**Stair-climbing robotic wheelchair: product brief**

**Who and why**
- An integrator equips public buildings whose stairs cannot be rebuilt. Visitors with weak legs need one chair for street, hall and stairs.
- Its fitters maintain the chairs on site with hand tools, wear parts included.

**The site**
- Steepest flight: risers 200 mm, goings 308 mm (33°). Kerbs to 200 mm.
- Ramps of 6°, short ones of 10°.
- Doors: chair at most 720 mm wide. Lift car: at most 1,400 mm long, seat upright.
- Landings: it turns on the spot within a 2,000 mm circle.
- Outdoors in rain as well as indoors.

**Targets**
- Rider up to 110 kg, facing safely and sitting near level on the flight.
- At least 5 km/h on the level; 5 m of stair slope in 20 s or less.
- 3 hours of mixed use at a mean draw of 300 W, on a 24 V system.
- Seat and back recline together by at least 35° for pressure relief.
- Mass without rider: 90 kg.

**Strength and safety**
- Footrest 1,080 N (the rider stands on it), one armrest 760 N downward, backrest 400 N backward; ISO 7176-8.
- An emergency stop that cuts the drives and holds the chair without software, also on a slope.
- An attendant can push the chair with the power off.

**Volume and cost**
- 60 a year.
- Works cost at most €14,000; product tooling at most €15,000 in all.

**Making**
- We are a mid-sized mobility-equipment firm with machining, sheet-metal, welding, plastics, printing, painting and assembly shops. Contract suppliers cover casting, forging, extrusion, moulding, rubber, foam and electronics.

---

**What the stairs ask**

Steps of 200 × 308 mm put the nosings 367 mm apart. I size for 213 kg laden: 110 kg of rider and an estimated 103 kg of chair. On 33° the weight pulls down the slope with 213 × 9.81 × sin 33° = 1,140 N.

**Decisions**

1. **Long tracks for stairs, wheels for floors.** A three-wheel cluster that fits these steps needs wheel centres 367 mm apart, so each centre lies 212 mm from the hub. With 200 mm wheels it sweeps 624 mm, under a seat, and surges at every step. Short tracks stand at times on one nosing and can tip over it. A straight run longer than two gaps (734 mm) always bears on two. The belt's lower run is 745 mm.

2. **The rider faces downstairs.** The tracks swing about their rear pulleys with the noses down, so the chair backs up a flight and drives forward down it. Swinging the noses up by 33° would drive them into the frame and seat. The lower run already rises 3.7° toward the nose, so a level body needs 33 + 3.7 = 36.7°; the range is 37° down and 7° up. The rear pulley's axis stands 208 mm high, above a 200 mm riser, and the belt reaches 17 mm behind the tyres, so it meets the step before they do.

3. **Track drive through the pivot.** Each right-angle gearmotor stays on the frame. Its keyed 20 mm C45 shaft runs through the hollow pivot, so pitching never changes the belt's length. Each track needs 570 N × 83.6 mm = 48 N m, plus about 15 for rail friction; the gearmotor is rated at 86. Its brake's 140 N m loads the 40 mm key with 14,000 N. Over 34 × 2.5 mm of the aluminium pulley that is 165 MPa, under 6061's 240.

4. **Rails inside the belts.** Between wheels a bare belt would sag over a nosing. An aluminium rail of 15 × 20 mm, faced with polyethylene strips, runs in a smooth lane between the teeth. One nosing per track may carry 1,000 N. At the screw thread near mid-span that gives 99,700 N mm over 790 mm³, or 126 MPa.

5. **Two pitch actuators.** The stairs ask about 800 N m (estimate). Two of 4,000 N on at least 179 mm give 1,430. They are self-locking, so they hold without current.

6. **A driven support leg.** Rigid tracks would drop over the top edge of a flight. A small two-wheeled steel leg stands on the landing before the weight passes the nosing, then lowers the chair. It needs up to 170 N m (estimate); 3,500 N on 56 mm gives 196. On the level it trails 41 mm off the floor as the anti-tip.

7. **Hub motors behind, omni wheels in front.** The tracks swing through the rear axle's line, so no shaft can cross there. On 6° each wheel needs 28 N m and about 4 for rolling, against 44 rated. On 10° it needs 50, against a peak of 110. A 150 mm castor with 40 mm trail sweeps 230 mm, and even at the full permitted width only about 120 mm is left outside the track. A double-row omni wheel needs 46 mm.

8. **Plates and standard profile for the frame.** Two 6 mm inner plates and two 8 mm side plates in 6061 form a slot for each track. Sawn 30 × 60 profiles tie them. Laser-cut plates need no tooling, which serves the cost aim; a cast frame would spend the tooling money on 60 chairs.

9. **Tilting seat.** It pivots at 528 mm height and goes 40° back. One 3,000 N actuator on at least 167 mm gives 500 N m for the 290 needed. With the seat tilted, the battery slides out forward.

10. **A stop by wire.** The stop button breaks the contactor coil and the drivers' enable inputs, which also feed the four motor brakes. A latching lever on each hub motor releases its brake for pushing.

**Making 60 a year within the tooling money**

- Frame, track and seat plates: laser-cut 6061, then drilled, tapped and chamfered. This asks for flat parts with rounded windows.
- Deck, lid, battery trays, seat pan, legrest: folded 5052, with 0.3 mm play where pieces nest.
- Pulleys, housings, hubs, spacers: turned 6061. Drive shafts, pivot sleeves and rail pins: turned C45, zinc-plated.
- Support leg: S355 tube, plate and bar, welded, its end caps tapped afterwards in line.
- Fenders and wheel discs: ABS, formed over a tool, which asks for draft, and trimmed on the router. Fenders have 15°.
- Seat and nose covers: printed PA12; the armrests are split so that each length fits the printer.
- Omni rollers: 56 × 60 = 3,360 a year justify a mould; TPU over turned brass bushes.
- Cushions: moulded foam.
- Bought: motors, actuators, belts with a pinned splice, tyres, battery, drivers, sensors, bearings.

**Leads**

The electrics sit in a closed box behind the seat. Front leads press into a slit rubber wall, plug and all. The 10 mm motor cables pass split bushings. Cables hang in loops at the seat pivot and actuators.

**Assembly and service**

1. Set the cross members on one inner plate, pin the tilt actuator, and add the other plate; fit gearmotors and support leg.
2. Fit deck, drivers, board and rear panel; leave the box open.
3. Build each track arm aside, slide it into its pivot, and bolt the carriage beam between the two.
4. Add side plates, omni wheels and rear wheels.
5. Pin the pitch actuators; slide in the battery.
6. Hang the seat, fit the fenders, plug in the leads, close the lid.

For service, the belt opens at its splice and the wear strips unscrew. The cushions peel off to bare the seat screws.

**Check against the brief**

- Flight of 33°: missed, as the run is too short. Pitch range and torque suffice by the sums. At times only two nosings bear, 367 mm apart, so the weight must stay near the middle of the run: to be tested with light and heavy riders, as is the top-edge sequence. The run leaves the weight 745 − 734 = 11 mm, too little for both, so the noses must move forward and the road rollers back; length and turning circle allow the noses 100 mm. How far each must go, with belt, rails and covers to suit, has to be worked out.
- Kerb of 200 mm: to be tested.
- Ramps: drive torque met. Laden, the front wheels lift at about 21°, and at 10° with the seat fully back (estimates): to be tested. With the seat 20° back they lift at about 15° (estimate). So the board must bar driving on the wheels with the seat further back than that, and reclining past 20° where the chair's front stands more than 5° up; this interlock has yet to be made.
- Width: met, 640 mm over the wheel discs.
- Length: met, 1,269 mm with the belts fully tensioned.
- Turning circle: met, 1,785 mm over the track noses.
- Speed: met by gearing, 64 rpm × 1.596 m = 6.1 km/h. Stairs: 0.306 m/s, 5 m in 16 s.
- Running time: met by a new pack, 25.6 V × 40 Ah / 300 W = 3.4 h; missed once age or cold takes over 12% of its charge. A larger pack, or the capacity at which fitters change it, has to be worked out.
- Recline: met, 40°.
- Rider facing safely: downstairs, held by a lap belt; to be tested.
- Rider near level: the pitch range allows it on the flight, with 0.3° to spare; to be tested. On the first step the chair leans back by up to 26° (estimate), so that the tyres just clear the nosing. There the target is missed; does the buyer accept it?
- Armrest: 760 N over the front saddle gives 72 N m and 71 MPa in the core plate; the printed beam, and loads at its ends, are to be tested.
- Backrest: 400 N at mid-span of the 450 mm back bar gives 78 MPa at its screw hole; the folded back is to be tested.
- Footrest: about 125 MPa in the yoke with the rider at mid-plate; standing at the toe and the rest of the load path are to be tested.
- Impact and fatigue strength, ISO 7176-8: not shown; to be tested.
- Mass: missed, about 103 kg against 90. Tracks, gearmotors and actuators are the price of climbing. Does the buyer accept that, plus the longer noses?
- Stop and pushing: provided by wire and by hand levers; to be tested.
- Rain: gaskets and sealed bearings; to be tested.
- Site service: hand tools suffice by design; to be tested.
- Cost and tooling: not costed; both sums must be drawn up before release. Laser-cut plates, stock profile, formed ABS and printed covers serve them.

Weak spots:
- The armrests are 380 mm apart, narrow for a 110 kg rider: missed. They must move outward, though not their sills, which the fenders bar; above these the wheel discs' width leaves 75 mm a side. How the posts and the back's bands step outward has to be worked out.
- The small omni rollers cannot mount a sill sideways, and a turn against one may load the wheel's outer bracket to the 210 MPa at which stainless 304 yields. The bracket is therefore painted S500MC, which yields at 500 MPa, folded at 6 mm inside radius.
- One pitch actuator alone gives about 700 N m, so it cannot lift the load on stairs. If one breaks, the other must hold 800 / 0.179 = 4,470 N, more than the 4,000 that it pushes, so each is bought to hold 6,000 N at rest. A way off the flight after such a break is missed and has to be worked out.
- With 60 A for each motor driver and 25 for the actuators, 145 A could pass the 100 A breaker, which would rely on its delay. The limits are therefore set to 35 + 35 + 25 = 95 A, at some cost in peak thrust. 35 A still bring each side about 900 W; at the shaft a track on the stairs takes 63 N m × 3.66 rad/s = 231 W, and a wheel on 10° takes 50 × 6.7 = 335 W.

Not yet in the model that follows:
- Release waits for noses, road rollers, a way off the flight, armrests, the recline interlock, the battery's size or the capacity at which it is changed, the costing and the buyer's word on the lean, the mass and the longer noses.

design.py (build123d, millimetres) builds the pieces and their assembly, and ends with product, the parts list, where each made piece names the folder of its shop programs. Its other words: bodies: what moves as one, the first standing still; joins: how the copies of a body hold; joints: a tree, each at 0 in the pose drawn; stops: copies that meet at the end of a range; loops: pins that close a linkage; couples: gears, screws, belts and cables; rolls: how it runs on the floor; cables: drawn only; order: each copy with the way it comes from, and how far; show: about six seconds of the product at work; along: threaded on before the wire is fixed; edge: stands at a table's edge; carries: the load of its use; yearly: how many are made in a year; spec: the ratings, loads, sizes and flows of such a product; drives: what moves each axis; tools: tool points with their payload. Part 1 of 4:

FILE: design.py
"""Stair-climbing robotic wheelchair. x is forward, y to the rider's left; pairs are (x, z), and a _Y size counts from the middle plane."""

import functools
import math

from build123d import *


# Axes
AXLE = (0, 254)
OMNI = (518, 76)
NOSE = (760, 208)
PIVOT = (-174, 208)  # the tracks swing about their drive pulleys
SEAT_PIVOT = (30, 528)  # so high that the chair, tilted fully with a 110 kg rider, stands on 10 degrees
SUPPORT = (-28, 100)  # hinge of the support leg
PITCH_RANGE, TILT_RANGE, SUPPORT_RANGE = (-7, 37), (-3, 40), (-43, 61)
KERB_X = 600
SIDES = RIGHT, LEFT = (-1, 1)

# Threads: pitch and clearance hole
PITCH = {3: 0.5, 4: 0.7, 5: 0.8, 6: 1, 8: 1.25, 10: 1.5}
CLEAR = {3: 3.4, 4: 4.5, 5: 5.5, 6: 6.6, 8: 9}
BEARINGS = {6001: (12, 28, 8), 6004: (20, 42, 12), 6008: (40, 68, 15), 6201: (12, 32, 10), 6202: (15, 35, 11)}
TIGHT = 0.02  # bearing seats are N7
EDGE_BREAK = 0.3  # chamfer on the cut edges of plates that a hand can meet
NEST = 0.3  # play on each side of a folded piece that nests in another, for bending and powder
SHAFT_D, AXLE_D, AXLE_BOLT, BUSH_D, INSERT_D, INSERT_HOLE = 20, 11.98, 8.4, 12, 6, 14
SPACER_THREAD, AXLE_THREAD, BACK_BAR_THREAD = (8, 17), (6, 14), 16  # size and depth
KEY_W, KEY_L, KEY_IN_SHAFT, KEY_IN_HUB = 6, 40, 3.5, 2.8  # DIN 6885 A

# Rear wheels; heights count outward from the side plate
TYRE_D, TYRE_W, TYRE_Y, TREAD_BLOCKS = 508, 50, 285, 72
BEAD_D, RIM_W = 406, 25  # ETRTO 406 x 25
HUB_D, HUB_TOP, HUB_PILOT, HUB_FLANGE, HUB_SCREW_R = 190, 56, 40, 6, 112
LEVER_ANGLE, LEVER_PIVOT, LEVER_THROW, LEVER_L, LEVER_W, LEVER_SPAN = 150, 66, 14, 180, 16, (2, 6)  # brake release
DISC_D, DISC_T, DISC_RIM, DISC_EDGE, DISC_TOP, DISC_FLAT = 412, 3, 54, 62, 72, 62
STAR_R, STAR_W, STAR_SCREW_R, STAR_ANGLE, STAR_FLOOR = 48, 16, 40, 112, 3

# Fenders
FENDER_Y, FENDER_DEPTH, FENDER_T, FENDER_DRAFT = 310, 60, 3, 15
FENDER_CHAMFER, FENDER_R = (42, 28), 12  # across and deep; the radius of its creases
FENDER_FOOT, FENDER_NOTCH, FENDER_ARCH = 156, (530, 135, 614, 348), 268
FENDER_CREASE = [(557, 110, 20), (557, 296, 75), (246, 567, 100), (55, 567, 120), (-48, 520, 30), (-72, 440, 20), (250, 110, 20)]
FENDER_TOE = (556, FENDER_FOOT)
FENDER_HOLE, FENDER_HOLE_D = (91, 24), 22  # up the slope from the knee, and across the chamfer
FENDER_BOSSES, BOSS_D = [(54, 548), (270, 445), (490, 323)], 22

# Omni wheels
OMNI_D, OMNI_ROLLERS, OMNI_ROLLER_D, OMNI_ROLLER_L, OMNI_PIN = 152, 14, 18, 19, (4, 28)
ROLLER_BUSH = (4.1, 6.5, 19.3)  # bore, outside and length; its ends take the side thrust
OMNI_PIN_R = (OMNI_D - OMNI_ROLLER_D) / 2
OMNI_PLATE_D, OMNI_PLATE_T, OMNI_NOTCH, OMNI_ROOT_R, OMNI_ROW = 147, 8, 19.6, 57, 10
OMNI_DISH_D, OMNI_DISH, OMNI_HUB_D, OMNI_HUB_L, OMNI_SCREW_R, OMNI_ROOM = 102, 3, 40, 28, 27, 46
BRACKET_W, BRACKET_T, BRACKET_BEND, BRACKET_TOP, BRACKET_END, BRACKET_SCREWS = 42, 4, 6, 164, 59, (186, 208)  # S500MC asks for an inside radius of 1.5 thicknesses

# Chassis
SIDE_Y, SIDE_T, INNER_Y, INNER_T = 240, 8, 136, 6
PROFILE_W, PROFILE_H, CORE_PITCH, CORE_D, CORE_CLEAR, CORE_THREAD = 60, 30, 30, 6.8, 8.5, 24  # T-slot profile 30 x 60, slot 8
SLOT_W, SLOT_LIP, SLOT_ROOM, SLOT_DEPTH = 8, 2.1, 16.5, 9
PITCH_MEMBER, TILT_MEMBER = ((-90, 394), -40), ((-12, 200), 15)  # centre, and the way that the wide face looks
MEMBERS = [PITCH_MEMBER, ((50, 415), 90), ((395, 415), 90)]
CLEAT_FACES, CLEAT_L, CLEAT_W, CLEAT_T, CLEAT_HOLE = (230, 0, 180), 28, 26, 4, 18  # the way that each member's cleated edge looks
CLEVIS_L, CLEVIS_BASE, CLEVIS_PIN, CLEVIS_R, CLEVIS_GAP, CLEVIS_EARS, PIN_D = 48, 8, 30, 14, 22.4, (7.5, 14), 12
HOUSING_D, HOUSING_L, HOUSING_PILOT, HOUSING_SCREW_R, GEARBOX_SPIGOT = 120, 24, 68, 52, 4
GEARBOX_W, GEARBOX_SIZE, MOTOR_OFFSET, CAN_D, CAN_TOP = 76, 104, 40, 80, 225
ENCODER_ANGLE, READER_R, READER_SCREWS = 90, 38, 20
TAIL_X, TAIL_R, BOX_TOP, BOX_FRONT, DECK_Z, DECK_T, SHEET_T = -266, 70, 552, -26, 455, 4, 2  # round the pivot the tail stays inside the belts
DECK_SCREWS = [(-225, 474), (-80, 474)]
PANEL_SCREWS, PANEL_FOOT = [(-249, 458), (-249, 505)], 446
LID_SCREWS, GASKET_T, GASKET_FITTED = [(-235, 533), (-60, 533)], 3, 2
WHEEL_CABLE_HOLE, TRACK_CABLE_HOLE, BUSHING_D = (-168, 498), (-224, 498), 25  # a motor's plug passes the bare hole
MOTOR_CABLE, BATTERY_CABLE = 10, 8
INSIDE_CLIPS, OUTSIDE_CLIP, CLIP_REACH, CLIP_T = [(92, 375), (290, 375)], (-45, 446), 14, 1.5
BATTERY_SIZE, BATTERY_AT, BATTERY_SCREWS = (150, 260, 196), (406, 187), (100, 224)
TRAY_L, TRAY_TOP, TRAY_T, TRAY_FOOT, TRAY_SCREWS = 136, 398, 4, 98, [(351, 390), (406, 390), (461, 390)]

# Support leg. Trailing, it is the anti-tip; it folds up on the flight and reaches down to the top landing
SUPPORT_L, SUPPORT_ANGLE, SUPPORT_EYE = 345, 184.5, (365, 40)  # the eye counts along the leg and above it
SUPPORT_BAR, SUPPORT_SPINE, SUPPORT_AXLE = (30, 3), (25, 2), (18, 140)  # square tubes by side and wall; diameter and length
SUPPORT_CAP_T, SUPPORT_LUG_T, SUPPORT_THREAD = 8, 5, (10, 19)
SUPPORT_WHEEL_D, SUPPORT_WHEEL_W, SUPPORT_HUB = 64, 25, 29.6

# Step sensors: place of the bracket's face and the way that the beam looks
FRONT_SENSOR, REAR_SENSOR = ((538, 262), -25), ((-262, 335), 225)
SENSOR_HOLE, SENSOR_HEIGHT, SENSOR_BRACKET_W, SENSOR_SCREWS = 18.2, 19, 28, (20, 36)  # M18 sensor

# Electrics, places (x, y) on the deck
DRIVER_SIZE, DRIVER_AT = (83, 123), [(-196, -66), (-196, 66)]
LIFT_DRIVER_SIZE, LIFT_DRIVER_AT = (100, 78), (-98, -90)
BOARD_SIZE, BOARD_AT, BOARD_T, BOARD_R, BOARD_LIFT, BOARD_SCREWS = (100, 100), (-98, 4), 1.6, 3, 8, (90, 90)
PORTS = {"encoder": (23, -40), "right sensor": (36, -29), "display": (23, -16), "stop": (36, -3), "key": (23, 7), "joystick": (36, 18), "left sensor": (23, 29), "rear sensor": (36, 38),
         "drivers": (-43, -24), "charger": (-43, 8), "supply": (-33, 42), "coil": (-19, 42), "inclinometer": (-2, 42)}  # the board's sockets
CONTACTOR_AT, CONTACTOR_SCREWS, BUS_AT, INCLINOMETER_AT = (-118, 96), 54, (-58, 112), (-58, 72)
LEAD_Z, RETURN_Z, FEED_Y, GROMMET_T = 526, 477, -124, 8  # where the cables pass the box's front
SWITCH_AT, FUSE_AT, LOGIC_FUSE_AT, SOCKET_AT = ((y, 516) for y in (0, -42, 42, -80))  # (y, z) on the rear panel
SWITCH_HOLE, FUSE_HOLE, SOCKET_HOLE = 24.2, 12.2, 20.2  # M24 switch, M12 fuse holders, GX20 socket

# Tracks; heights count outward from a track's middle plane
TRACK_Y = 195
BELT_W, BELT_PITCH, BELT_T, BELT_LANE, TOOTH_D, LUG_H = 48, 25, 7.5, 18, 11, 9
PULLEY_TEETH, PULLEY_D, PULLEY_W, GAP_D, FLANGE_D, FLANGE_T = 21, 161, 49, 12, 169, 3
CORD_R = PULLEY_TEETH * BELT_PITCH / (2 * math.pi)
GROOVE_W, NOSE_GROOVE_D, DRIVE_GROOVE_D = 17, 110, 126  # the rails run into the wheels
DISH_D, NOSE_HUB, DRIVE_HUB_TOP, WINDOW_D, WINDOW_R = 130, 24, 17, 36, 42
ROLLER, ROLLER_D, ROLLER_W, ROLLER_HUB = (20, 109), 60, 16, (38, 30)
RAIL_START, RAIL_W, RAIL_H, RAIL_PINS, RAIL_THREAD = 34, 15, 20, (55, 465, 645), 10  # along the belt's lower run, from the road roller
STRIPS, STRIP_L, STRIP_T, STRIP_GAP, STRIP_SCREWS, STRIP_RAMP, STRIP_WEAR = 3, 222, 5, 2, 150, 2.5, 1
RAMP_L, RAMP_PINS, RAMP_SCREWS = 144, (76, 136), 110  # along the leading run, from the drive pulley
GUARD_R, GUARD_REACH, ACCESS_D = 80, 156, 16  # the arm plates close the drive pulley's windows and nips
ARM_GAP, ARM_T, ARM_TOP, ARM_FOOT, ARM_PILOT, ARM_SCREW_R, ARM_FLANGE = 58, 5, 298, 218, 52, 33, (80, 10)
BOGIE_T, BOGIE_W, BOGIE_BOLTS, BOGIE_TIE = 5, 28, [(20, 236), (445, 236), (560, 236)], (250, 178)
BOGIE_LIFT = 8  # over the belt's inner face: the teeth pass under the bogies
ARM_SPACERS, SPACER_D = [(-70, 250), (645, 266)], 18
BEAM, BEAM_SLEEVE_HOLE = ((305, 243), 180), 11
STUB_BUSH = (25, 28, 11.5, 35, 1.5)  # outer pivot bearing: bore, outside, length, flange and its thickness
NOSE_TAKE_UP, NOSE_AXLE_L, JACK_Z, JACK_L = 8, 92, 40, 45
BLOCK_SIZE, BLOCK_X, BLOCK_SCREWS = (32, 16, 10), 719, 14
SHAFT_END, GEARBOX_KEY = -145, -115
COVER_HALF, COVER_TOP, COVER_SEAM, COVER_FOOT, COVER_SLOPE, COVER_LIP, COVER_T = 41, 312, 595, 214, 2.8, 276, 1.5
COVER_START = PIVOT[0] - 25
COVER_TAIL = (COVER_START, COVER_FOOT - (COVER_SEAM - COVER_START) * math.tan(math.radians(COVER_SLOPE)))  # the skirt's rear corner
COVER_NOTCH = (-118, 276)  # for the pivot's stub and the gearmotor's screws
COVER_SCREWS = [(90, 287), (240, 287), (560, 287)]
RIDGE, RIDGE_TOP, CAP_TOP, CAP_SCREW, CAP_PIN_SCREW = (637, 252), 45, 49, (680, 222), (761, 225)
CAP_SLEEVE, EDGE_SLEEVE = (5.4, 14), (6.4, 10)  # they take the screws' preload off the plastic
CAP = [(650, 232, 3), (660, 212, 3), (684, 205, 3), (731, 166, 4), (804, 170, 4), (818, 206, 4), (803, 232, 4)]

# Actuators
PITCH_ACTUATOR_Y, PITCH_CLOSED, PITCH_STROKE, TILT_CLOSED, TILT_STROKE, EYE_W, ROD_D = 106, 314, 150, 345, 165, 22, 22
SUPPORT_CLOSED, SUPPORT_STROKE = 287, 150
GEAR_CASE, PITCH_OUTLET_Y = (22, 64), 58  # the gear case's faces, from the rear eye; where the cable leaves a pitch actuator

# Seat
ARMREST_Y, ARMREST_W, SHELL_T, SHELL_R = 245, 55, 3, 8
SILL_FOOT, SILL_TOP, SILL_END, LID_FOOT = 503, 538, 182, 758
LID_END, BEAM_END, SEAM, SPIGOT_L = 430, 74, 0.8, 8  # seams, so that each length fits the printer
SPIGOT_T, SPIGOT_PLAY = 2, 0.8  # the play takes up what cheek, core and prints scatter
ARMREST = [(SILL_END, SILL_FOOT, 12), (518, SILL_FOOT, 12), (554, 818, 14), (16, 806, 12), (23, 726, 12), (450, 728, 16), (429, SILL_TOP, 10), (SILL_END, SILL_TOP, 12)]
SHELL_SCREWS, LID_SCREW = [(503, 517), (215, 519)], (532, 771)
CHEEK_Y, CHEEK_T, CORE_BOLTS, CORE_Z = 231, 6, [(488, 778), (510, 778)], (762, 794)
SADDLES, SADDLE_L, SADDLE_WALL = [(140, 778), (350, 778)], 14, 5  # they seat an armrest on its core
SEAT_BARS, SEAT_BAR_Z = (110, 310, 465), SILL_FOOT - PROFILE_H / 2
BACK_AT, BACK_LEAN, BACK_T, BACK_HALF, BACK_SPAN = (45, 640), 5, 36, 190, (-52, 322)  # its heights count from BACK_AT along the lean
BACK_BAR, BACK_BAR_AT, BACK_BAR_SCREWS, BACK_SHELL_SCREWS = (12, 30), 138, (-120, 0, 120), (45, 155)
PAN_T, PAN_HALF, PAN_FRONT, PAN_SCREWS_Y = 3, 182, 462, 155
PAN_FLANGE, PAN_FLANGE_FOOT, PAN_TOP, PAN_FLANGE_R, PAN_RELIEF = 20, -116, BACK_SPAN[1] - 22, 8, 5  # the flanges of the pan's back: depth, ends, corners and bend relief
CUSHION_T, BACK_CUSHION_T = 54, 20
APRON_HALF, APRON_BEND, APRON_DROP, LEG_LEAN = 188, (509, 506), 80, 11.5
LEG_HALF, LEG_DEPTH, LEG_SPAN, LEG_BOLTS = 135, 38, (42, 416), [(y, 62) for y in (-90, -30, 30, 90)]
FOOT_DOWN, FOOT_FRONT, FOOT_BOLTS = 425, 180, (290, 398)  # along and square to the legrest
SHIELD_HEEL, SHIELD_TOE, FOOT_LIP = 185, 110, 26  # heights of the shields that keep the feet from the tracks, and of the lips
YOKE_T, YOKE_SPAN, YOKE_SCREWS_Y, YOKE_BOLTS = 4, (437, 508), 104, (66, 130)
JOYSTICK_AT, DISPLAY_AT, DISPLAY_SIZE, STOP_AT, KEY_AT, STOP_HOLE = (385, 212), 486, (76, 30, 7), (462, 786), (504, 778), 16.2
LAP_BELT_AT, LAP_BELT_W = (152, 517), 48
OUTLET_AT, CABLE_SLOT_AT = 100, 205

LOW, HIGH = (Align.CENTER, Align.CENTER, Align.MIN), (Align.CENTER, Align.CENTER, Align.MAX)
CUT = Mode.SUBTRACT


def polar(at, radius, angle):
    return at[0] + radius * math.cos(math.radians(angle)), at[1] + radius * math.sin(math.radians(angle))


def circle_of(count, radius, start=0, at=(0, 0)):
    return [polar(at, radius, start + 360 * k / count) for k in range(count)]


def heading(a, b):
    return math.degrees(math.atan2(b[1] - a[1], b[0] - a[0]))


def outline(corners):
    """A face through corners (x, y); a third number rounds the corner, or chamfers it if negative."""
    points, edges, ends = [Vector(c[0], c[1]) for c in corners], [], []
    for k, here in enumerate(points):
        size = corners[k][2] if len(corners[k]) > 2 else 0
        back, ahead = (points[k - 1] - here).normalized(), (points[(k + 1) % len(points)] - here).normalized()
        half = math.acos(max(-1, min(1, back.dot(ahead)))) / 2
        reach = size / math.tan(half) if size > 0 else -size
        ends.append((here + back * reach, here + (back + ahead).normalized() * (size / math.sin(half) - size) if size > 0 else None, here + ahead * reach))
    for k, (start, middle, end) in enumerate(ends):
        if (start - end).length > 1e-6:
            edges.append(Edge.make_three_point_arc(start, middle, end) if middle else Edge.make_line(start, end))
        if (end - ends[(k + 1) % len(ends)][0]).length > 1e-6:
            edges.append(Edge.make_line(end, ends[(k + 1) % len(ends)][0]))
    face = Face(Wire(edges))
    return face if face.normal_at().Z > 0 else -face


def shifted(corners, by, closed=True):
    """The corners of a parallel line, to the left of the way that they run; rounded corners keep their centres."""
    points, out = [Vector(c[0], c[1]) for c in corners], []
    for k, here in enumerate(points):
        before, after = (here - points[k - 1]).normalized(), (points[(k + 1) % len(points)] - here).normalized()
        if not closed:
            before, after = after if k == 0 else before, before if k == len(points) - 1 else after
        moved = here + Vector(0, 0, 1).cross(before + after) * (by / (1 + before.dot(after)))
        size = corners[k][2] if len(corners[k]) > 2 else 0
        out.append((moved.X, moved.Y, max(size - math.copysign(1, before.cross(after).Z) * by, 0) if size else 0))
    return out


def folded(points, thickness, radius=0):
    """The section of a sheet that lies to the left of a line, bent at an inside radius of one thickness if no other is given."""
    turns = [0, *((b[0] - a[0]) * (c[1] - b[1]) - (b[1] - a[1]) * (c[0] - b[0]) for a, b, c in zip(points, points[1:], points[2:])), 0]
    line = [(*p, 0 if not turn else (radius or thickness) + (thickness if turn > 0 else 0)) for p, turn in zip(points, turns)]
    return outline(line + shifted(line, thickness, closed=False)[::-1])


def rectangle(x0, y0, x1, y1, radius=0):
    return outline([(x0, y0, radius), (x1, y0, radius), (x1, y1, radius), (x0, y1, radius)])


def prism(face, start, end, plane=Plane.XY, mode=Mode.ADD):
    extrude(plane.offset(start) * face, end - start, dir=plane.z_dir, mode=mode)


def turn(*profile, mode=Mode.ADD):
    """Revolves corners (diameter, z) about Z."""
    revolve(Plane.XZ * outline([(p[0] / 2, *p[1:]) for p in profile]), Axis.Z, mode=mode)


def rod(diameter, start, end, places=((0, 0),), plane=Plane.XY, mode=Mode.ADD):
    with Locations(*[plane.location * Pos(p[0], p[1], min(start, end)) for p in places]):
        Cylinder(diameter / 2, abs(end - start), align=LOW, mode=mode)


def holes(diameter, places, plane=Plane.XY, span=(-1000, 1000)):
    rod(diameter, *span, places, plane, CUT)


def tap(size, depth, places, plane):
    """Blind threads that go down from a plane, drilled three pitches deeper."""
    core, drilled = (size - PITCH[size]) / 2, depth + 3 * PITCH[size]
    section = outline([(0, 0), (size / 2, 0), (size / 2, -depth), (core, -depth), (core, -drilled), (0, -drilled - 0.6 * core)])
    add([plane.location * Pos(*p) * Solid.revolve(Plane.XZ * section, 360, Axis.Z) for p in places], mode=CUT)


def countersink(size, places, plane):
    with Locations(*[plane.location * Pos(*p) for p in places]):
        Cone(size / 2, 1.12 * size, 0.62 * size, align=HIGH, mode=CUT)


def cores(member):
    return [polar(member[0], way * CORE_PITCH / 2, member[1] + 90) for way in SIDES]


def clevis_pin(member):
    return polar(member[0], PROFILE_H / 2 + CLEVIS_PIN, member[1])


def handed(part, side):
    return part if side == RIGHT else mirror(part, Plane.XY)


ACROSS = Plane.XZ  # sketches (x, z) on a piece that is drawn as it stands in the chair; heights count to the right
UNDER = Plane(origin=(0, 0, 0), x_dir=(1, 0, 0), z_dir=(0, 0, -1))
END_VIEW = Plane(origin=(0, 0, 0), x_dir=(0, 0, 1), z_dir=(-1, 0, 0))  # sketches (z, y) on a piece that lies in XY; heights count backward
TOP_VIEW = Plane(origin=(0, 0, 0), x_dir=(1, 0, 0), z_dir=(0, 1, 0))  # sketches (x, -z) on such a piece; heights count upward


# ---- Rear wheels: z is outward, from the side plate

RIM_Z = TYRE_Y - SIDE_Y - SIDE_T
HUB_SCREWS = circle_of(6, HUB_SCREW_R, 30)
STAR_SCREWS = circle_of(3, STAR_SCREW_R)


def make_tyre():
    crown, half, bead = TYRE_D / 2, TYRE_W / 2, BEAD_D / 2
    with BuildPart() as tyre:
        with BuildSketch(Plane.XZ):
            with Locations((crown - half, 0)):
                Circle(half)
            add(rectangle(bead, -RIM_W / 2, crown - half, RIM_W / 2))
            for way in SIDES:  # the rim's flanges
                add(rectangle(bead - 5, way * RIM_W / 2, bead + 6.2, way * half), mode=CUT)
            with Locations((crown - half, 0)):
                Circle(half - 5, mode=CUT)
            add(rectangle(bead - 5, 4 - RIM_W / 2, crown - half, RIM_W / 2 - 4), mode=CUT)
            for angle in (-40, -14, 14, 40):  # grooves all round
                with Locations(Location(polar((crown - half, 0), half, angle), angle)):
                    Rectangle(4, 2, mode=CUT)
        revolve(axis=Axis.Z)
        sipes = []
        for angle, phase in ((-54, 0), (-27, 0.5), (27, 0), (54, 0.5)):
            x, z = polar((crown - half, 0), half, angle)
            sipes += [Rot(0, 0, 360 * (k + phase) / TREAD_BLOCKS) * Pos(x, 0, z) * Rot(0, -angle, 0) for k in range(TREAD_BLOCKS)]
        with Locations(*sipes):
            Box(3.6, 4, 10.6, mode=CUT)
    return tyre.part


def make_hub_motor_stator():
    with BuildPart() as stator:
        turn((0, -7), (HUB_PILOT - 0.1, -7, -1), (HUB_PILOT - 0.1, 0), (176, 0), (176, 14, -2), (30, 14), (30, 48, -1), (0, 48))
        for angle in range(30, 360, 60):
            prism(Rot(0, 0, angle) * rectangle(70, -10, HUB_SCREW_R + 10, 10, 9), 0, HUB_FLANGE)
        holes(CLEAR[6], HUB_SCREWS)
        for way in SIDES:  # the lever's slot, whose sides are its stops
            prism(Pos(LEVER_PIVOT, 0) * Rot(0, 0, way * LEVER_THROW / 2) * rectangle(-LEVER_W / 2 - 1, -LEVER_W / 2 - 0.05, 30, LEVER_W / 2 + 0.05), LEVER_SPAN[0] - 0.1, LEVER_SPAN[1] + 0.1, mode=CUT)
        rod(8, 0, 14, [(LEVER_PIVOT, 0)])
    return stator.part


def make_hub_motor_lever():  # pulled back, it holds the brake open; the grip stands inboard, behind the seat
    with BuildPart() as lever:
        prism(rectangle(-LEVER_W / 2, -LEVER_W / 2, LEVER_L + LEVER_W / 2, LEVER_W / 2, LEVER_W / 2 - 0.1), *LEVER_SPAN)
        rod(LEVER_W - 1, -36, LEVER_SPAN[0], [(LEVER_L, 0)])
        holes(8.1, [(0, 0)])
    return lever.part


def make_hub_motor_wheel():
    inner, outer = RIM_Z - RIM_W / 2, RIM_Z + RIM_W / 2
    with BuildPart() as wheel:
        turn((30.1, 15), (HUB_D, 15, 4), (HUB_D, HUB_TOP - 8, 4), (130, HUB_TOP), (0, HUB_TOP), (0, 49), (30.1, 49))
        turn((BEAD_D - 24, RIM_Z - 7), (BEAD_D - 6, inner - 2.5), (BEAD_D + 12, inner - 2.5), (BEAD_D + 12, inner), (BEAD_D, inner),
             (BEAD_D, outer), (BEAD_D + 12, outer), (BEAD_D + 12, outer + 2.5), (BEAD_D - 6, outer + 2.5), (BEAD_D - 24, RIM_Z + 7))
        for angle in range(30, 360, 60):
            prism(Rot(0, 0, angle) * outline([(85, -12), (BEAD_D / 2 - 9, -7), (BEAD_D / 2 - 9, 7), (85, 12)]), RIM_Z - 5, RIM_Z + 5)
        holes(5, STAR_SCREWS, span=(HUB_TOP - 10, HUB_TOP))
    return wheel.part


def star(grown=0):
    """The three-pointed opening of a wheel disc."""
    half, corners = STAR_W / 2, []
    for angle in (0, 120, 240):
        tip = polar((0, 0), STAR_R, angle)
        corners += [(*polar(tip, half, angle - 90), half - 0.5), (*polar(tip, half, angle + 90), half - 0.5), (*polar((0, 0), 10, angle + 60), 20)]
    return outline(shifted(corners, -grown))


def disc_dome(inset=0, foot=DISC_RIM):
    """The solid under a wheel disc's outer face, or under its inner one."""
    rim, slope = DISC_D / 2, math.tan(math.radians(8))
    skin = [(rim + (DISC_RIM - foot) * slope, foot), (rim - (DISC_EDGE - DISC_RIM) * slope, DISC_EDGE, 6), (DISC_FLAT + 42, DISC_TOP, 800), (0, DISC_TOP)]
    inner = shifted(skin, inset, closed=False)
    with BuildPart() as dome:
        turn((0, inner[0][1]), *[(2 * r, z, size) for r, z, size in inner])
    return dome.part


def make_wheel_disc():
    with BuildPart() as disc:
        add(disc_dome())
        add(disc_dome(DISC_T, DISC_RIM - 2), mode=CUT)
        prism(star(), DISC_RIM, DISC_TOP + 1, mode=CUT)
    return disc.part


def make_star_cup():
    with BuildPart() as cup:
        prism(star(3), HUB_TOP, DISC_TOP - DISC_T - 3)
        rod(2 * DISC_FLAT - 4, DISC_TOP - DISC_T - 3, DISC_TOP - DISC_T)  # glue flange
        prism(star(), HUB_TOP + STAR_FLOOR, DISC_TOP, mode=CUT)
        holes(CLEAR[5], STAR_SCREWS)
    return cup.part


# ---- Fenders: drawn for the right side, z outward from the outer face

def fender_dome(inset=0, depth=FENDER_DEPTH):
    """The solid under a fender's outer face, or under its inner one, before trimming."""
    wide, deep = FENDER_CHAMFER
    skin = [(wide + (depth - deep) * math.tan(math.radians(FENDER_DRAFT)), -depth), (wide, -deep), (0, 0), (-wide, 0)]
    levels = shifted(skin, inset, closed=False)[:3]
    dome = Solid.make_loft([(Pos(0, 0, z) * outline(shifted(FENDER_CREASE, -grown))).outer_wire() for grown, z, _ in levels], ruled=True)
    return dome.fillet(FENDER_R - inset, [e for e in dome.edges() if abs((e @ 0).Z - (e @ 1).Z) < 0.01 and (e @ 0).Z > 1 - depth])


def fender_arch():
    """What is routed away: the wheel arch and all under the leg's lower edge."""
    touch = heading(AXLE, FENDER_TOE) + math.degrees(math.acos(FENDER_ARCH / math.dist(AXLE, FENDER_TOE)))
    bend = polar(AXLE, FENDER_ARCH / math.cos(math.radians(125 - touch) / 2), (125 + touch) / 2)
    tail = polar(polar(AXLE, FENDER_ARCH, 125), 120, 215)
    return outline([(680, FENDER_FOOT), FENDER_TOE, (*bend, FENDER_ARCH), tail, (tail[0], 20), (680, 20)])


def fender_hole():
    """The chamfer's face, at the hole."""
    (along, across), (wide, deep), knee = FENDER_HOLE, FENDER_CHAMFER, FENDER_CREASE[1][:2]
    return Plane(Pos(*knee) * Rot(0, 0, heading(knee, FENDER_CREASE[2])) * Pos(along, -across, -across * deep / wide) * Rot(heading((0, 0), FENDER_CHAMFER), 0, 0))


def make_fender(side=RIGHT):
    with BuildPart() as fender:
        add(fender_dome())
        add(fender_dome(FENDER_T, FENDER_DEPTH + 2), mode=CUT)
        prism(fender_arch(), -FENDER_DEPTH - 1, 1, mode=CUT)
        prism(rectangle(*FENDER_NOTCH), -FENDER_DEPTH - 1, -FENDER_CHAMFER[1] - 2, mode=CUT)  # the track passes
        holes(FENDER_HOLE_D, [(0, 0)], fender_hole(), (-6, 1))
    return handed(fender.part, side)


BOSS_L = FENDER_Y - FENDER_T - SIDE_Y - SIDE_T


def make_fender_boss():
    with BuildPart() as boss:
        turn((INSERT_D, 0, -0.3), (BOSS_D, 0, -0.5), (BOSS_D, BOSS_L, -0.5), (0, BOSS_L), (0, INSERT_HOLE + 0.3 * INSERT_D), (INSERT_D, INSERT_HOLE))
    return boss.part


# ---- Omni wheels

OMNI_Y = SIDE_Y + SIDE_T + OMNI_ROOM / 2
OMNI_FLANGE = OMNI_ROW - OMNI_PLATE_T + OMNI_DISH
OMNI_SCREWS = circle_of(4, OMNI_SCREW_R)  # a quarter turn sets the second row half a pitch on
OMNI_ANGLES = [360 * k / OMNI_ROLLERS for k in range(OMNI_ROLLERS)]


def omni_plate_outline():
    with BuildSketch() as plate:
        Circle(OMNI_PLATE_D / 2)
        add([Rot(0, 0, angle) * rectangle(OMNI_ROOT_R, -OMNI_NOTCH / 2, OMNI_D, OMNI_NOTCH / 2, 2.5) for angle in OMNI_ANGLES], mode=CUT)
    return plate.sketch.face()


def make_omni_plate():
    """z = 0 is the face with the pin grooves."""
    with BuildPart() as plate:
        prism(omni_plate_outline(), 0, OMNI_PLATE_T)
        turn((0, OMNI_PLATE_T), (0, OMNI_PLATE_T - OMNI_DISH), (OMNI_DISH_D - 2 * OMNI_DISH, OMNI_PLATE_T - OMNI_DISH), (OMNI_DISH_D, OMNI_PLATE_T), mode=CUT)
        with BuildSketch():
            with PolarLocations(OMNI_PIN_R, OMNI_ROLLERS):
                SlotCenterToCenter(OMNI_PIN[1], OMNI_PIN[0], rotation=90)
        extrude(amount=OMNI_PIN[0] / 2, mode=CUT)
        holes(OMNI_HUB_D, [(0, 0)])
        holes(CLEAR[4], OMNI_SCREWS)
    return plate.part


def make_omni_roller():
    half, end = OMNI_ROLLER_L / 2, OMNI_ROLLER_D / 2 - 0.7
    with BuildPart() as roller:
        with BuildSketch(Plane.XZ):
            with BuildLine():
                ThreePointArc((end, -half), (OMNI_ROLLER_D / 2, 0), (end, half))
                Polyline((end, half), (ROLLER_BUSH[1] / 2, half), (ROLLER_BUSH[1] / 2, -half), (end, -half))
            make_face()
        revolve(axis=Axis.Z)
    return roller.part


def bearing_bores(bearing, length):
    """The inside of a hub with a bearing in each end, from the top down."""
    _, outer, width = BEARINGS[bearing]
    top = [(outer - TIGHT, length / 2, -0.5), (outer - TIGHT, length / 2 - width), (outer - 4, length / 2 - width)]
    return top + [(p[0], -p[1], *p[2:]) for p in top[::-1]]


def make_omni_hub():
    half, flange, seat = OMNI_HUB_L / 2, OMNI_FLANGE, OMNI_HUB_D - 0.1
    with BuildPart() as hub:
        turn(*bearing_bores(6201, OMNI_HUB_L), (seat, -half, -0.5), (seat, -flange), (68, -flange, -0.5), (68, flange, -0.5), (seat, flange), (seat, half, -0.5))
        holes(CLEAR[4], OMNI_SCREWS)
    return hub.part


def bush(bore, outer, length):
    with BuildPart() as part:
        turn((bore, 0, -0.3), (outer, 0, -0.3), (outer, length, -0.3), (bore, length, -0.3))
    return part.part


def make_roller_bush():  # the tread is moulded over it
    return bush(*ROLLER_BUSH)


def make_omni_axle():
    return bush(AXLE_BOLT, AXLE_D, OMNI_ROOM)


COLLAR, COLLAR_L = (12.1, 17), 8.9


def make_collar():  # beside the bearings of omni hubs and road rollers
    return bush(*COLLAR, COLLAR_L)


def make_omni_bracket():
    """Drawn upright for the right side, from the side plate's face."""
    top, half = BRACKET_SCREWS[1] + 12, BRACKET_W / 2
    with BuildPart() as bracket:
        prism(folded([(0, top), (0, BRACKET_TOP - BRACKET_T), (-OMNI_ROOM, BRACKET_TOP - BRACKET_T), (-OMNI_ROOM, BRACKET_END)][::-1], BRACKET_T, BRACKET_BEND), -half, half, Plane.YZ)
        prism(outline([(-half, BRACKET_END, 18), (half, BRACKET_END, 18), (half, top, 5), (-half, top, 5)]), -1, 60, ACROSS, Mode.INTERSECT)
        holes(CLEAR[6], [(0, z) for z in BRACKET_SCREWS], ACROSS)
        holes(CLEAR[8], [(0, OMNI[1])], ACROSS)
    return bracket.part


# ---- Tracks: z is outward from a track's middle plane

ARM_IN, ARM_OUT = ARM_GAP / 2, ARM_GAP / 2 + ARM_T
BOGIE_GAP = ARM_GAP - 2 * BOGIE_T
ARM_SCREWS = circle_of(4, ARM_SCREW_R, 45)
BELT_WHEELS = [(PIVOT, PULLEY_D / 2), (NOSE, PULLEY_D / 2), (ROLLER, ROLLER_D / 2)]  # clockwise
CORD = CORD_R - PULLEY_D / 2  # the cords lie this far inside the belt


def belt_normals():
    """The outward direction of each straight run, from one wheel to the next."""
    pairs = zip(BELT_WHEELS, BELT_WHEELS[1:] + BELT_WHEELS[:1])
    return [heading(a, b) + math.degrees(math.acos((ra - rb) / math.dist(a, b))) for (a, ra), (b, rb) in pairs]


def belt_line(outward):
    """The belt's inner face, or a line that far outside it, from the top of the drive pulley."""
    normals, edges = belt_normals(), []
    for k, (centre, radius) in enumerate(BELT_WHEELS):
        (ahead, next_radius), now, then = BELT_WHEELS[(k + 1) % 3], normals[k], normals[(k + 1) % 3]
        edges.append(Edge.make_line(polar(centre, radius + outward, now), polar(ahead, next_radius + outward, now)))
        edges.append(Edge.make_three_point_arc(*(polar(ahead, next_radius + outward, a) for a in (now, now - (now - then) % 360 / 2, then))))
    return edges


def belt_stations(pitch):
    """Places on the cords at one pitch, with x along the belt and y outward."""
    edges, places = belt_line(CORD), []
    length = sum(edge.length for edge in edges)
    count = round(length / pitch)
    for k in range(count):
        run, rest = k * length / count, list(edges)
        while run > rest[0].length:
            run -= rest.pop(0).length
        way = rest[0].tangent_at(run / rest[0].length)
        places.append(Pos(rest[0].position_at(run / rest[0].length)) * Rot(0, 0, heading((0, 0), (way.X, way.Y))))
    return places


def make_track_belt():
    with BuildPart() as belt:
        with BuildSketch():
            add(Face(Wire(belt_line(BELT_T))))
            add([at * outline([(-10, 1), (10, 1), (3, BELT_T - CORD + LUG_H), (-3, BELT_T - CORD + LUG_H)]) for at in belt_stations(2 * BELT_PITCH)])
            add(Face(Wire(belt_line(0))), mode=CUT)
        extrude(amount=BELT_W / 2, both=True)
        tooth = outline([(-TOOTH_D / 2, 1), (-TOOTH_D / 2, -CORD - TOOTH_D / 2, 5), (TOOTH_D / 2, -CORD - TOOTH_D / 2, 5), (TOOTH_D / 2, 1)])
        teeth = [Pos(0, 0, z) * at * tooth for at in belt_stations(BELT_PITCH) for z in (-BELT_W / 2, BELT_LANE / 2)]
        extrude(teeth, (BELT_W - BELT_LANE) / 2, dir=(0, 0, 1))
    return belt.part


def pulley_rim(floor, groove_d):
    """The outside of a pulley with its groove and flange, and the outer dish down to a floor."""
    top, half = PULLEY_W / 2 + FLANGE_T, GROOVE_W / 2
    groove = [(PULLEY_D, -half), (groove_d, -half), (groove_d, half), (PULLEY_D, half)]
    return [(PULLEY_D, -PULLEY_W / 2, -0.5), *groove, (PULLEY_D, PULLEY_W / 2), (FLANGE_D, PULLEY_W / 2, -0.5), (FLANGE_D, top, -0.5), (DISH_D, top), (DISH_D - 2 * (top - floor), floor)]


def tooth_gaps():
    rod(GAP_D, -PULLEY_W / 2, PULLEY_W / 2, circle_of(PULLEY_TEETH, PULLEY_D / 2), mode=CUT)


def make_nose_wheel():
    floor = NOSE_HUB / 2
    with BuildPart() as wheel:
        turn(*bearing_bores(6202, NOSE_HUB), (DISH_D - PULLEY_W + 2 * floor, -floor), (DISH_D, -PULLEY_W / 2), *pulley_rim(floor, NOSE_GROOVE_D))
        tooth_gaps()
    return wheel.part


PULLEY_WINDOWS = circle_of(6, WINDOW_R, 30)


def make_drive_pulley():
    with BuildPart() as pulley:
        turn((SHAFT_D, DRIVE_HUB_TOP, -0.5), (SHAFT_D, -PULLEY_W / 2, -0.5), *pulley_rim(DRIVE_HUB_TOP, DRIVE_GROOVE_D))
        tooth_gaps()
        holes(WINDOW_D, PULLEY_WINDOWS)
        prism(rectangle(0, -KEY_W / 2, SHAFT_D / 2 + KEY_IN_HUB, KEY_W / 2), -PULLEY_W, PULLEY_W, mode=CUT)
    return pulley.part


SHAFT_TOP = ARM_IN - ARM_FLANGE[1] + BEARINGS[6004][2]
PULLEY_KEY = (DRIVE_HUB_TOP - PULLEY_W / 2) / 2


def make_drive_shaft():  # k5 under the bearings and the keyed pulley
    slip, tight, seat = SHAFT_D - 0.03, SHAFT_D + 0.01, -ARM_IN - BEARINGS[6004][2]
    with BuildPart() as shaft:
        turn((0, SHAFT_END), (slip, SHAFT_END, -1), (slip, seat - 1), (tight, seat), (tight, -ARM_IN), (26, -ARM_IN, -0.3), (26, -PULLEY_W / 2, -0.3), (tight, -PULLEY_W / 2), (tight, SHAFT_TOP, -1), (0, SHAFT_TOP))
        with BuildSketch(Plane.YZ.offset(SHAFT_D / 2 - KEY_IN_SHAFT)):
            with Locations((0, GEARBOX_KEY), (0, PULLEY_KEY)):
                SlotOverall(KEY_L, KEY_W, rotation=90)
        extrude(amount=KEY_W, mode=CUT)
    return shaft.part


PIVOT_BEARING_Y = INNER_Y - HOUSING_L + GEARBOX_SPIGOT
SLEEVE_SHOULDER, SHAFT_SEAT = 48, BEARINGS[6004][1] - TIGHT


def make_pivot_sleeve():  # it slides into its bearing by hand; carriage beam and side plates keep it there
    end, flange = PIVOT_BEARING_Y - TRACK_Y, -ARM_OUT - ARM_FLANGE[1]
    journal, floor, pilot = end + BEARINGS[6008][2], -ARM_IN - BEARINGS[6004][2], ARM_PILOT - 0.1
    with BuildPart() as sleeve:
        turn((SHAFT_SEAT, -ARM_IN, -0.5), (SHAFT_SEAT, floor), (36, floor), (36, journal + 5), (30, journal + 2), (30, end, -0.5), (39.97, end, -1), (39.97, journal), (SLEEVE_SHOULDER, journal, -0.3), (SLEEVE_SHOULDER, flange),
             (ARM_FLANGE[0], flange, -0.5), (ARM_FLANGE[0], -ARM_OUT, -0.5), (pilot, -ARM_OUT), (pilot, -ARM_IN, -0.5))
        holes(6, ARM_SCREWS)
    return sleeve.part


def make_bearing_cup():  # its stub runs in the side plate, so that the arm is borne on both sides of the belt
    mouth, pilot, stub = ARM_IN - ARM_FLANGE[1], ARM_PILOT - 0.1, STUB_BUSH[0] - 0.04
    shoulder, top = SIDE_Y - TRACK_Y - STUB_BUSH[4] - 0.2, SIDE_Y + SIDE_T - TRACK_Y + 1
    with BuildPart() as cup:
        turn((14, top, -0.5), (14, SHAFT_TOP + 2), (36, SHAFT_TOP + 2), (36, SHAFT_TOP), (SHAFT_SEAT, SHAFT_TOP), (SHAFT_SEAT, mouth, -0.5), (ARM_FLANGE[0], mouth, -0.5), (ARM_FLANGE[0], ARM_IN, -0.5),
             (pilot, ARM_IN), (pilot, ARM_OUT + 4, -0.5), (STUB_BUSH[3] - 1, ARM_OUT + 4), (STUB_BUSH[3] - 1, shoulder, -0.3), (stub, shoulder), (stub, top, -1))
        holes(6, ARM_SCREWS)
    return cup.part


def on_run(run, pins):
    return [tuple((run * Pos(x, STRIP_T + RAIL_H / 2)).position)[:2] for x in pins]


# The runs that meet the steps: x forward along the belt's inner face, y up from it
LOWER_RUN = Pos(*polar(ROLLER, ROLLER_D / 2, belt_normals()[1])) * Rot(0, 0, belt_normals()[1] + 90)
RAMP_RUN = Pos(*polar(PIVOT, PULLEY_D / 2, belt_normals()[2])) * Rot(0, 0, belt_normals()[2] + 90)
RAIL_PIN_PLACES, NOSE_PIN, RAMP_PIN_PLACES = on_run(LOWER_RUN, RAIL_PINS[:2]), on_run(LOWER_RUN, RAIL_PINS)[2], on_run(RAMP_RUN, RAMP_PINS)
BOGIE_AXLES, ARM_PINS = [ROLLER, BOGIE_TIE, *RAIL_PIN_PLACES], [NOSE_PIN, *RAMP_PIN_PLACES]
BLOCK_HOLES = [(BLOCK_X + way * BLOCK_SCREWS / 2, NOSE[1]) for way in SIDES]
ARM_M5 = COVER_SCREWS + BLOCK_HOLES + [CAP_SCREW]
GEARMOTOR_SCREWS = circle_of(4, HOUSING_SCREW_R, 45, PIVOT)


def make_arm_plate():
    (x, z), normal, (pin_x, pin_z) = PIVOT, belt_normals()[2], NOSE_PIN
    heel = polar(PIVOT, GUARD_R, normal)
    with BuildPart() as plate:
        rod(2 * GUARD_R, 0, ARM_T, [PIVOT])
        prism(outline([heel, (*polar(heel, GUARD_REACH, normal + 90), 14), (x + 110, ARM_FOOT, 20), (pin_x - 34, ARM_FOOT, 14), (pin_x - 11, pin_z - 11, 10), (pin_x + 11, pin_z - 11, 10),
                       (pin_x + 16, 200, 12), (738, 183, 20), (794, 183, 16), (794, 236, 16), (765, 246, 20), (670, ARM_TOP, 40), (x + 100, ARM_TOP, 100), (x + 40, z + GUARD_R, 100), (x, z + GUARD_R)]), 0, ARM_T)
        for start, end in ((-48, 2), (40, 280), (332, 428), (464, 542), (578, 626)):  # lightening
            prism(rectangle(start, 240, end, 274, 16), 0, ARM_T, mode=CUT)
        with BuildSketch():
            with Locations(NOSE):
                SlotCenterToCenter(2 * NOSE_TAKE_UP, 15.2)
        extrude(amount=ARM_T, mode=CUT)
        holes(ARM_PILOT, [PIVOT])
        holes(ACCESS_D, GEARMOTOR_SCREWS)  # a key reaches the gearmotor's screws through these and a window of the pulley
        holes(CLEAR[6], circle_of(4, ARM_SCREW_R, 45, PIVOT) + ARM_PINS)
        holes(CLEAR[8], BOGIE_BOLTS + ARM_SPACERS)
        holes(BEAM_SLEEVE_HOLE, cores(BEAM))
        holes(5, ARM_M5)
        holes(4, [CAP_PIN_SCREW])
    return plate.part


def make_bogie():
    nodes = [BOGIE_BOLTS[0], ROLLER, BOGIE_BOLTS[1], RAIL_PIN_PLACES[1], BOGIE_BOLTS[2]]
    with BuildPart() as bogie:
        with BuildSketch() as plan:
            for a, b in [*zip(nodes, nodes[1:]), (ROLLER, RAIL_PIN_PLACES[0])]:
                with Locations(((a[0] + b[0]) / 2, (a[1] + b[1]) / 2)):
                    SlotCenterToCenter(math.dist(a, b), BOGIE_W, rotation=heading(a, b))
            crotches = [v for v in plan.vertices() if BOGIE_W / 2 + 1 < min(math.dist((v.X, v.Y), n) for n in nodes + RAIL_PIN_PLACES) < 2 * BOGIE_W]
            fillet(crotches, 3)
            add(LOWER_RUN * rectangle(RAIL_START, 0, RAIL_PINS[2], BOGIE_LIFT), mode=CUT)
        extrude(amount=BOGIE_T)
        holes(CLEAR[8], BOGIE_BOLTS)
        holes(CLEAR[6], BOGIE_AXLES)
    return bogie.part


def strip_screws(middles, pitch):
    return [(x + way * pitch / 2, 0) for x in middles for way in SIDES]


STRIP_PLACES, RAMP_PLACES = [RAIL_START + STRIP_L / 2 + k * (STRIP_L + STRIP_GAP) for k in range(STRIPS)], [RAIL_START + RAMP_L / 2]
RAIL_SCREWS, RAMP_RAIL_SCREWS = strip_screws(STRIP_PLACES, STRIP_SCREWS), strip_screws(RAMP_PLACES, RAMP_SCREWS)
RAIL_FOOT = Plane(origin=(0, STRIP_T, 0), x_dir=(1, 0, 0), z_dir=(0, -1, 0))
STRIP_SINK = 2.24 * 4 + 2 * STRIP_WEAR  # the screw heads lie under what may wear away


def rail(end, pins, screws):
    """A bar in the belt's middle lane."""
    with BuildPart() as bar:
        prism(rectangle(RAIL_START, STRIP_T, end, STRIP_T + RAIL_H), -RAIL_W / 2, RAIL_W / 2)
        holes(COLLAR[0], [(x, STRIP_T + RAIL_H / 2) for x in pins])
        tap(4, RAIL_THREAD, screws, RAIL_FOOT)
    return bar.part


def make_slide_rail():  # it bears the stair nosings, 1000 N each, at 130 MPa in its long span
    return rail(STRIP_PLACES[-1] + STRIP_L / 2, RAIL_PINS, RAIL_SCREWS)


def make_ramp_rail():  # it backs the run that meets each nosing first
    return rail(RAIL_START + RAMP_L, RAMP_PINS, RAMP_RAIL_SCREWS)


def strip(length, pitch):
    """The belt slides on z = 0."""
    with BuildPart() as part:
        Box(length, RAIL_W, STRIP_T, align=HIGH)
        chamfer(part.edges().filter_by(Axis.Y).group_by(Axis.Z)[-1], STRIP_RAMP)
        with Locations(*strip_screws([0], pitch)):
            CounterSinkHole(CLEAR[4] / 2, STRIP_SINK / 2, counter_sink_angle=90)
    return part.part


def make_wear_strip():
    return strip(STRIP_L, STRIP_SCREWS)


def make_ramp_strip():
    return strip(RAMP_L, RAMP_SCREWS)


RAIL_COLLAR_L, PIN_COLLAR_L = ((gap - RAIL_W) / 2 - 0.1 for gap in (BOGIE_GAP, ARM_GAP))


def make_rail_collar():  # slim, so that the belt's teeth pass under it
    return bush(COLLAR[0], RAIL_W, RAIL_COLLAR_L)


def make_pin_collar():
    return bush(COLLAR[0], RAIL_W, PIN_COLLAR_L)


def stay(diameter, length, thread, depth):
    """A round spacer with a thread in each end."""
    with BuildPart() as part:
        turn((0, 0), (diameter, 0, -0.5), (diameter, length, -0.5), (0, length))
        tap(thread, depth, [(0, 0)], Plane.XY.offset(length))
        tap(thread, depth, [(0, 0)], UNDER)
    return part.part


def make_arm_spacer():
    return stay(SPACER_D, ARM_GAP, *SPACER_THREAD)


def make_bogie_spacer():
    return stay(SPACER_D, BOGIE_GAP, *SPACER_THREAD)


def make_roller_axle():
    return stay(AXLE_D, BOGIE_GAP, *AXLE_THREAD)


def make_rail_pin():
    return stay(AXLE_D, ARM_GAP, *AXLE_THREAD)


def make_beam_sleeve():  # its spigots keep it in the arm plates until the beam is bolted
    spigot, end = BEAM_SLEEVE_HOLE - 0.2, ARM_OUT - 2
    half = [(CORE_CLEAR, end, -0.3), (spigot, end, -0.3), (spigot, ARM_IN), (SPACER_D, ARM_IN, -0.3)]
    with BuildPart() as sleeve:
        turn(*half, *[(p[0], -p[1], *p[2:]) for p in half[::-1]])
    return sleeve.part


def make_road_roller():
    hub, length = ROLLER_HUB
    with BuildPart() as roller:
        turn(*bearing_bores(6001, length), (hub, -length / 2, -0.5), (hub, -ROLLER_W / 2), (ROLLER_D, -ROLLER_W / 2, -1.5), (ROLLER_D, ROLLER_W / 2, -1.5), (hub, ROLLER_W / 2), (hub, length / 2, -0.5))
    return roller.part


def make_nose_axle():
    with BuildPart() as axle:
        turn((0, -NOSE_AXLE_L / 2), (14.98, -NOSE_AXLE_L / 2, -0.5), (14.98, NOSE_AXLE_L / 2, -0.5), (0, NOSE_AXLE_L / 2))
        holes(6, [(0, way * JACK_Z) for way in SIDES], Plane.YZ)
    return axle.part


NOSE_COLLAR, NOSE_COLLAR_L = (15.1, 21), ARM_IN - NOSE_HUB / 2 - 0.1


def make_nose_collar():
    return bush(*NOSE_COLLAR, NOSE_COLLAR_L)


def make_tension_block():  # the jack screw bears on its end
    screws = [(way * BLOCK_SCREWS / 2, 0) for way in SIDES]
    with BuildPart() as block:
        Box(*BLOCK_SIZE, align=LOW)
        holes(CLEAR[5], screws)
        holes(10, screws, span=(BLOCK_SIZE[2] / 2, BLOCK_SIZE[2]))
    return block.part

def make_track_cover(side=RIGHT):
    (tail, foot), inner = COVER_TAIL, -ARM_OUT - COVER_T
    with BuildPart() as cover:
        prism(folded([(COVER_HALF, foot), (COVER_HALF, COVER_TOP), (inner, COVER_TOP), (inner, COVER_LIP)], COVER_T), -COVER_SEAM, -tail, END_VIEW)
        prism(outline([(tail, foot), (COVER_SEAM, foot), (COVER_SEAM, COVER_FOOT)]), 0, COVER_HALF, mode=CUT)
        prism(rectangle(tail - 20, foot - 20, *COVER_NOTCH, 10), 0, COVER_HALF, mode=CUT)
        holes(CLEAR[5], COVER_SCREWS, span=(inner, 0))
    return handed(cover.part, side)


def make_nose_cover(side=RIGHT):
    """One half of a track's nose."""
    hood, wall, centre = COVER_TOP - NOSE[1], SHEET_T, (NOSE[0] + NOSE_TAKE_UP / 2, NOSE[1])
    lip, start = polar(centre, hood, 54), COVER_SEAM + 0.3
    crown = [(*lip, 0), (centre[0] + hood * math.tan(math.radians(18)), COVER_TOP, hood - 0.1), (start, COVER_TOP, 0)]
    ridge = [(RIDGE[0], COVER_FOOT + 2), (660, COVER_FOOT), (797, 228), (793, RIDGE[1]), (*RIDGE, 14)]
    with BuildPart() as cover:
        prism(outline([(start, COVER_FOOT), (RIDGE[0], COVER_FOOT + 2), (660, COVER_FOOT), (797, 228), (793, RIDGE[1]), (808, 276), *crown]), COVER_HALF - wall, COVER_HALF)
        prism(outline(crown + shifted(crown, wall + 0.5, closed=False)[::-1]), 0.1, COVER_HALF)
        prism(outline(ridge), COVER_HALF, RIDGE_TOP)
        fillet([e for e in cover.edges().group_by(Axis.Z)[-1] if e.center().Y > 230 and e.center().X < 780], 3.5)
        prism(outline(CAP), ARM_OUT + 1, CAP_TOP)
        fillet(cover.edges().group_by(Axis.Z)[-1], 2)
        prism(outline(shifted(CAP, wall)), ARM_OUT, CAP_TOP - wall - 0.5, mode=CUT)
        rod(20, ARM_OUT, CAP_TOP - 1, [CAP_SCREW])
        rod(12, ARM_OUT, CAP_TOP - 2, [CAP_PIN_SCREW])
        holes(CAP_SLEEVE[1], [CAP_SCREW])
        holes(CLEAR[4], [CAP_PIN_SCREW])
        holes(7.5, [CAP_PIN_SCREW], span=(ARM_OUT + 5, CAP_TOP))
    return handed(cover.part, side)


# ---- Chassis: plates lie in XY

HOUSING_SCREWS = circle_of(4, HOUSING_SCREW_R, 45)
HOUSING_VOID, HOUSING_VOIDS = 16, [at for start in (-15, 15) for at in circle_of(4, 47, start)]  # lightening
READER_AT = polar(PIVOT, READER_R, ENCODER_ANGLE)
READER_HOLES = [polar(READER_AT, way * READER_SCREWS / 2, ENCODER_ANGLE + 90) for way in SIDES]
CLEAT_AT = [polar(member[0], PROFILE_W / 2 + CLEAT_HOLE, face) for member, face in zip(MEMBERS, CLEAT_FACES)]
FRONT_SENSOR_HOLES, REAR_SENSOR_HOLES = ([polar(at, -back, angle) for back in SENSOR_SCREWS] for at, angle in (FRONT_SENSOR, REAR_SENSOR))
STATOR_SCREWS = circle_of(6, HUB_SCREW_R, LEVER_ANGLE + 30, AXLE)
SIDE_M6 = STATOR_SCREWS + [(OMNI[0], z) for z in BRACKET_SCREWS]
INNER_M5 = DECK_SCREWS + PANEL_SCREWS + LID_SCREWS + INSIDE_CLIPS + [OUTSIDE_CLIP] + REAR_SENSOR_HOLES
INNER_M6 = TRAY_SCREWS + CLEAT_AT
MEMBER_CORES = [p for member in MEMBERS for p in cores(member)]
BOX_RIM = BOX_TOP - GASKET_FITTED


def make_side_plate():  # its leg is solid under the front spacer, for an omni wheel that is turned sideways against a sill
    (x, z), (tail, level) = OMNI, PIVOT
    with BuildPart() as plate:
        prism(outline([(-40, 126, 30), (40, 126, 30), (126, 180, 30), (126, 355, 25), (255, 355, 40), (x - 21, 166, 60), (x - 21, z - 21, 20), (x + 21, z - 21, 20), (x + 21, 190, 40),
                       (552, 320, 40), (470, 440, 30), (280, 468, 60), (98, 468, 30), (73, 566, 16), (8, 552, 18), (-20, 470, 40), (-126, 410, 30),
                       (-126, level + 24, 5), (tail - 24, level + 24, 23.9), (tail - 24, level - 24, 23.9), (-126, level - 24, 5), (-110, 168, 20)]), 0, SIDE_T)
        for window in ([(95, 385, 12), (245, 385, 12), (245, 440, 12), (95, 440, 12)], [(285, 366, 10), (484, 218, 8), (345, 428, 12), (295, 428, 12)],
                       [(-48, 376, 10), (10, 376, 10), (10, 425, 8), (-20, 430, 10), (-48, 410, 10)], [(18, 450, 8), (66, 450, 8), (52, 500, 8), (30, 500, 8)],
                       *([(*polar(AXLE, r, a + turn), 10) for r, turn in ((38, -21), (104, -23), (104, 23), (38, 21))] for a in range(LEVER_ANGLE, LEVER_ANGLE + 360, 60))):
            prism(outline(window), 0, SIDE_T, mode=CUT)
        holes(HUB_PILOT + 0.2, [AXLE])
        holes(STUB_BUSH[1], [PIVOT])
        holes(CLEAR[8], MEMBER_CORES)
        holes(8, [SEAT_PIVOT, OMNI])
        holes(6, SIDE_M6)
        holes(5, FRONT_SENSOR_HOLES)
        holes(CLEAR[5], FENDER_BOSSES)
        countersink(5, FENDER_BOSSES, Plane.XY.offset(SIDE_T))  # both faces, so that one plate serves either side
        countersink(5, [(bx, -bz) for bx, bz in FENDER_BOSSES], UNDER)
    return plate.part


def make_inner_plate():
    (x, z), (tail, belly) = SUPPORT, (PIVOT[0] - TAIL_R, PIVOT[1] - TAIL_R)
    with BuildPart() as plate:
        prism(outline([(TAIL_X, 315, 30), (tail, 270, 30), (tail, belly, TAIL_R - 0.1), (x - 50, belly, 30), (x - 14, z - 16, 15), (x + 14, z - 16, 15), (14, 180, 40), (14, 358, 30), (471, 358, 8), (471, 432, 8),
                       (10, 432, 20), (BOX_FRONT, 480, 10), (BOX_FRONT, BOX_RIM), (TAIL_X, BOX_RIM)]), 0, INNER_T)
        for window in ((-224, 286, -136, 438), (-108, 242, -16, 340), (-104, 166, -40, 222), (125, 378, 275, 412)):
            prism(rectangle(*window, 15), 0, INNER_T, mode=CUT)
        holes(HOUSING_PILOT, [PIVOT])
        holes(BUSH_D, [SUPPORT])
        holes(BUSHING_D, [WHEEL_CABLE_HOLE, TRACK_CABLE_HOLE])
        holes(CLEAR[8], MEMBER_CORES + cores(TILT_MEMBER) + GEARMOTOR_SCREWS)
        holes(6, INNER_M6)
        holes(5, INNER_M5)
        holes(3, READER_HOLES)
    return plate.part


def profile_section():
    """Outline and middle hole of the T-slot profile; x is across its wide face."""
    slot = [(SLOT_W / 2, 0), (SLOT_W / 2, SLOT_LIP), (SLOT_ROOM / 2, SLOT_LIP), (SLOT_ROOM / 2, 5.4), (4.65, SLOT_DEPTH)]
    slot = [(-u, d) for u, d in slot] + slot[::-1]
    w, h, c = PROFILE_W / 2, PROFILE_H / 2, CORE_PITCH / 2
    half = [(-w, -h, 2), *[(u - c, d - h) for u, d in slot], *[(u + c, d - h) for u, d in slot], (w, -h, 2), *[(w - d, u) for u, d in slot]]
    void = [(4.9, -13), (4.9, -7.7), (9.2, -3.4), (9.2, 3.4), (4.9, 7.7), (4.9, 13)]
    return half + [(-p[0], -p[1], *p[2:]) for p in half], void + [(-x, -y) for x, y in void]


PROFILE_CORES = [(way * CORE_PITCH / 2, 0) for way in SIDES]


def profile(length, tapped=True):
    skin, void = profile_section()
    with BuildPart() as bar:
        prism(outline(skin), -length / 2, length / 2)
        prism(outline(void), -length / 2, length / 2, mode=CUT)
        holes(CORE_D if tapped else CORE_CLEAR, PROFILE_CORES)
        if tapped:
            holes(8, PROFILE_CORES, span=(length / 2 - CORE_THREAD, length / 2))
            holes(8, PROFILE_CORES, span=(-length / 2, CORE_THREAD - length / 2))
    return bar.part


SPACER_L = SIDE_Y - INNER_Y - INNER_T


def make_cross_member():
    return profile(2 * INNER_Y)


def make_cross_spacer():
    return profile(SPACER_L, tapped=False)


def make_carriage_beam():
    return profile(2 * (TRACK_Y - ARM_OUT))


def make_seat_bar():
    return profile(2 * CHEEK_Y)


CLEVIS_SPAN = (-CLEVIS_GAP / 2 - CLEVIS_EARS[0], CLEVIS_GAP / 2 + CLEVIS_EARS[1])


def clevis_outline():
    half = CLEVIS_L / 2
    return outline([(-half, 0), (half, 0), (half, CLEVIS_BASE), (10.6, CLEVIS_PIN + CLEVIS_R, 13.9), (-10.6, CLEVIS_PIN + CLEVIS_R, 13.9), (-half, CLEVIS_BASE)])
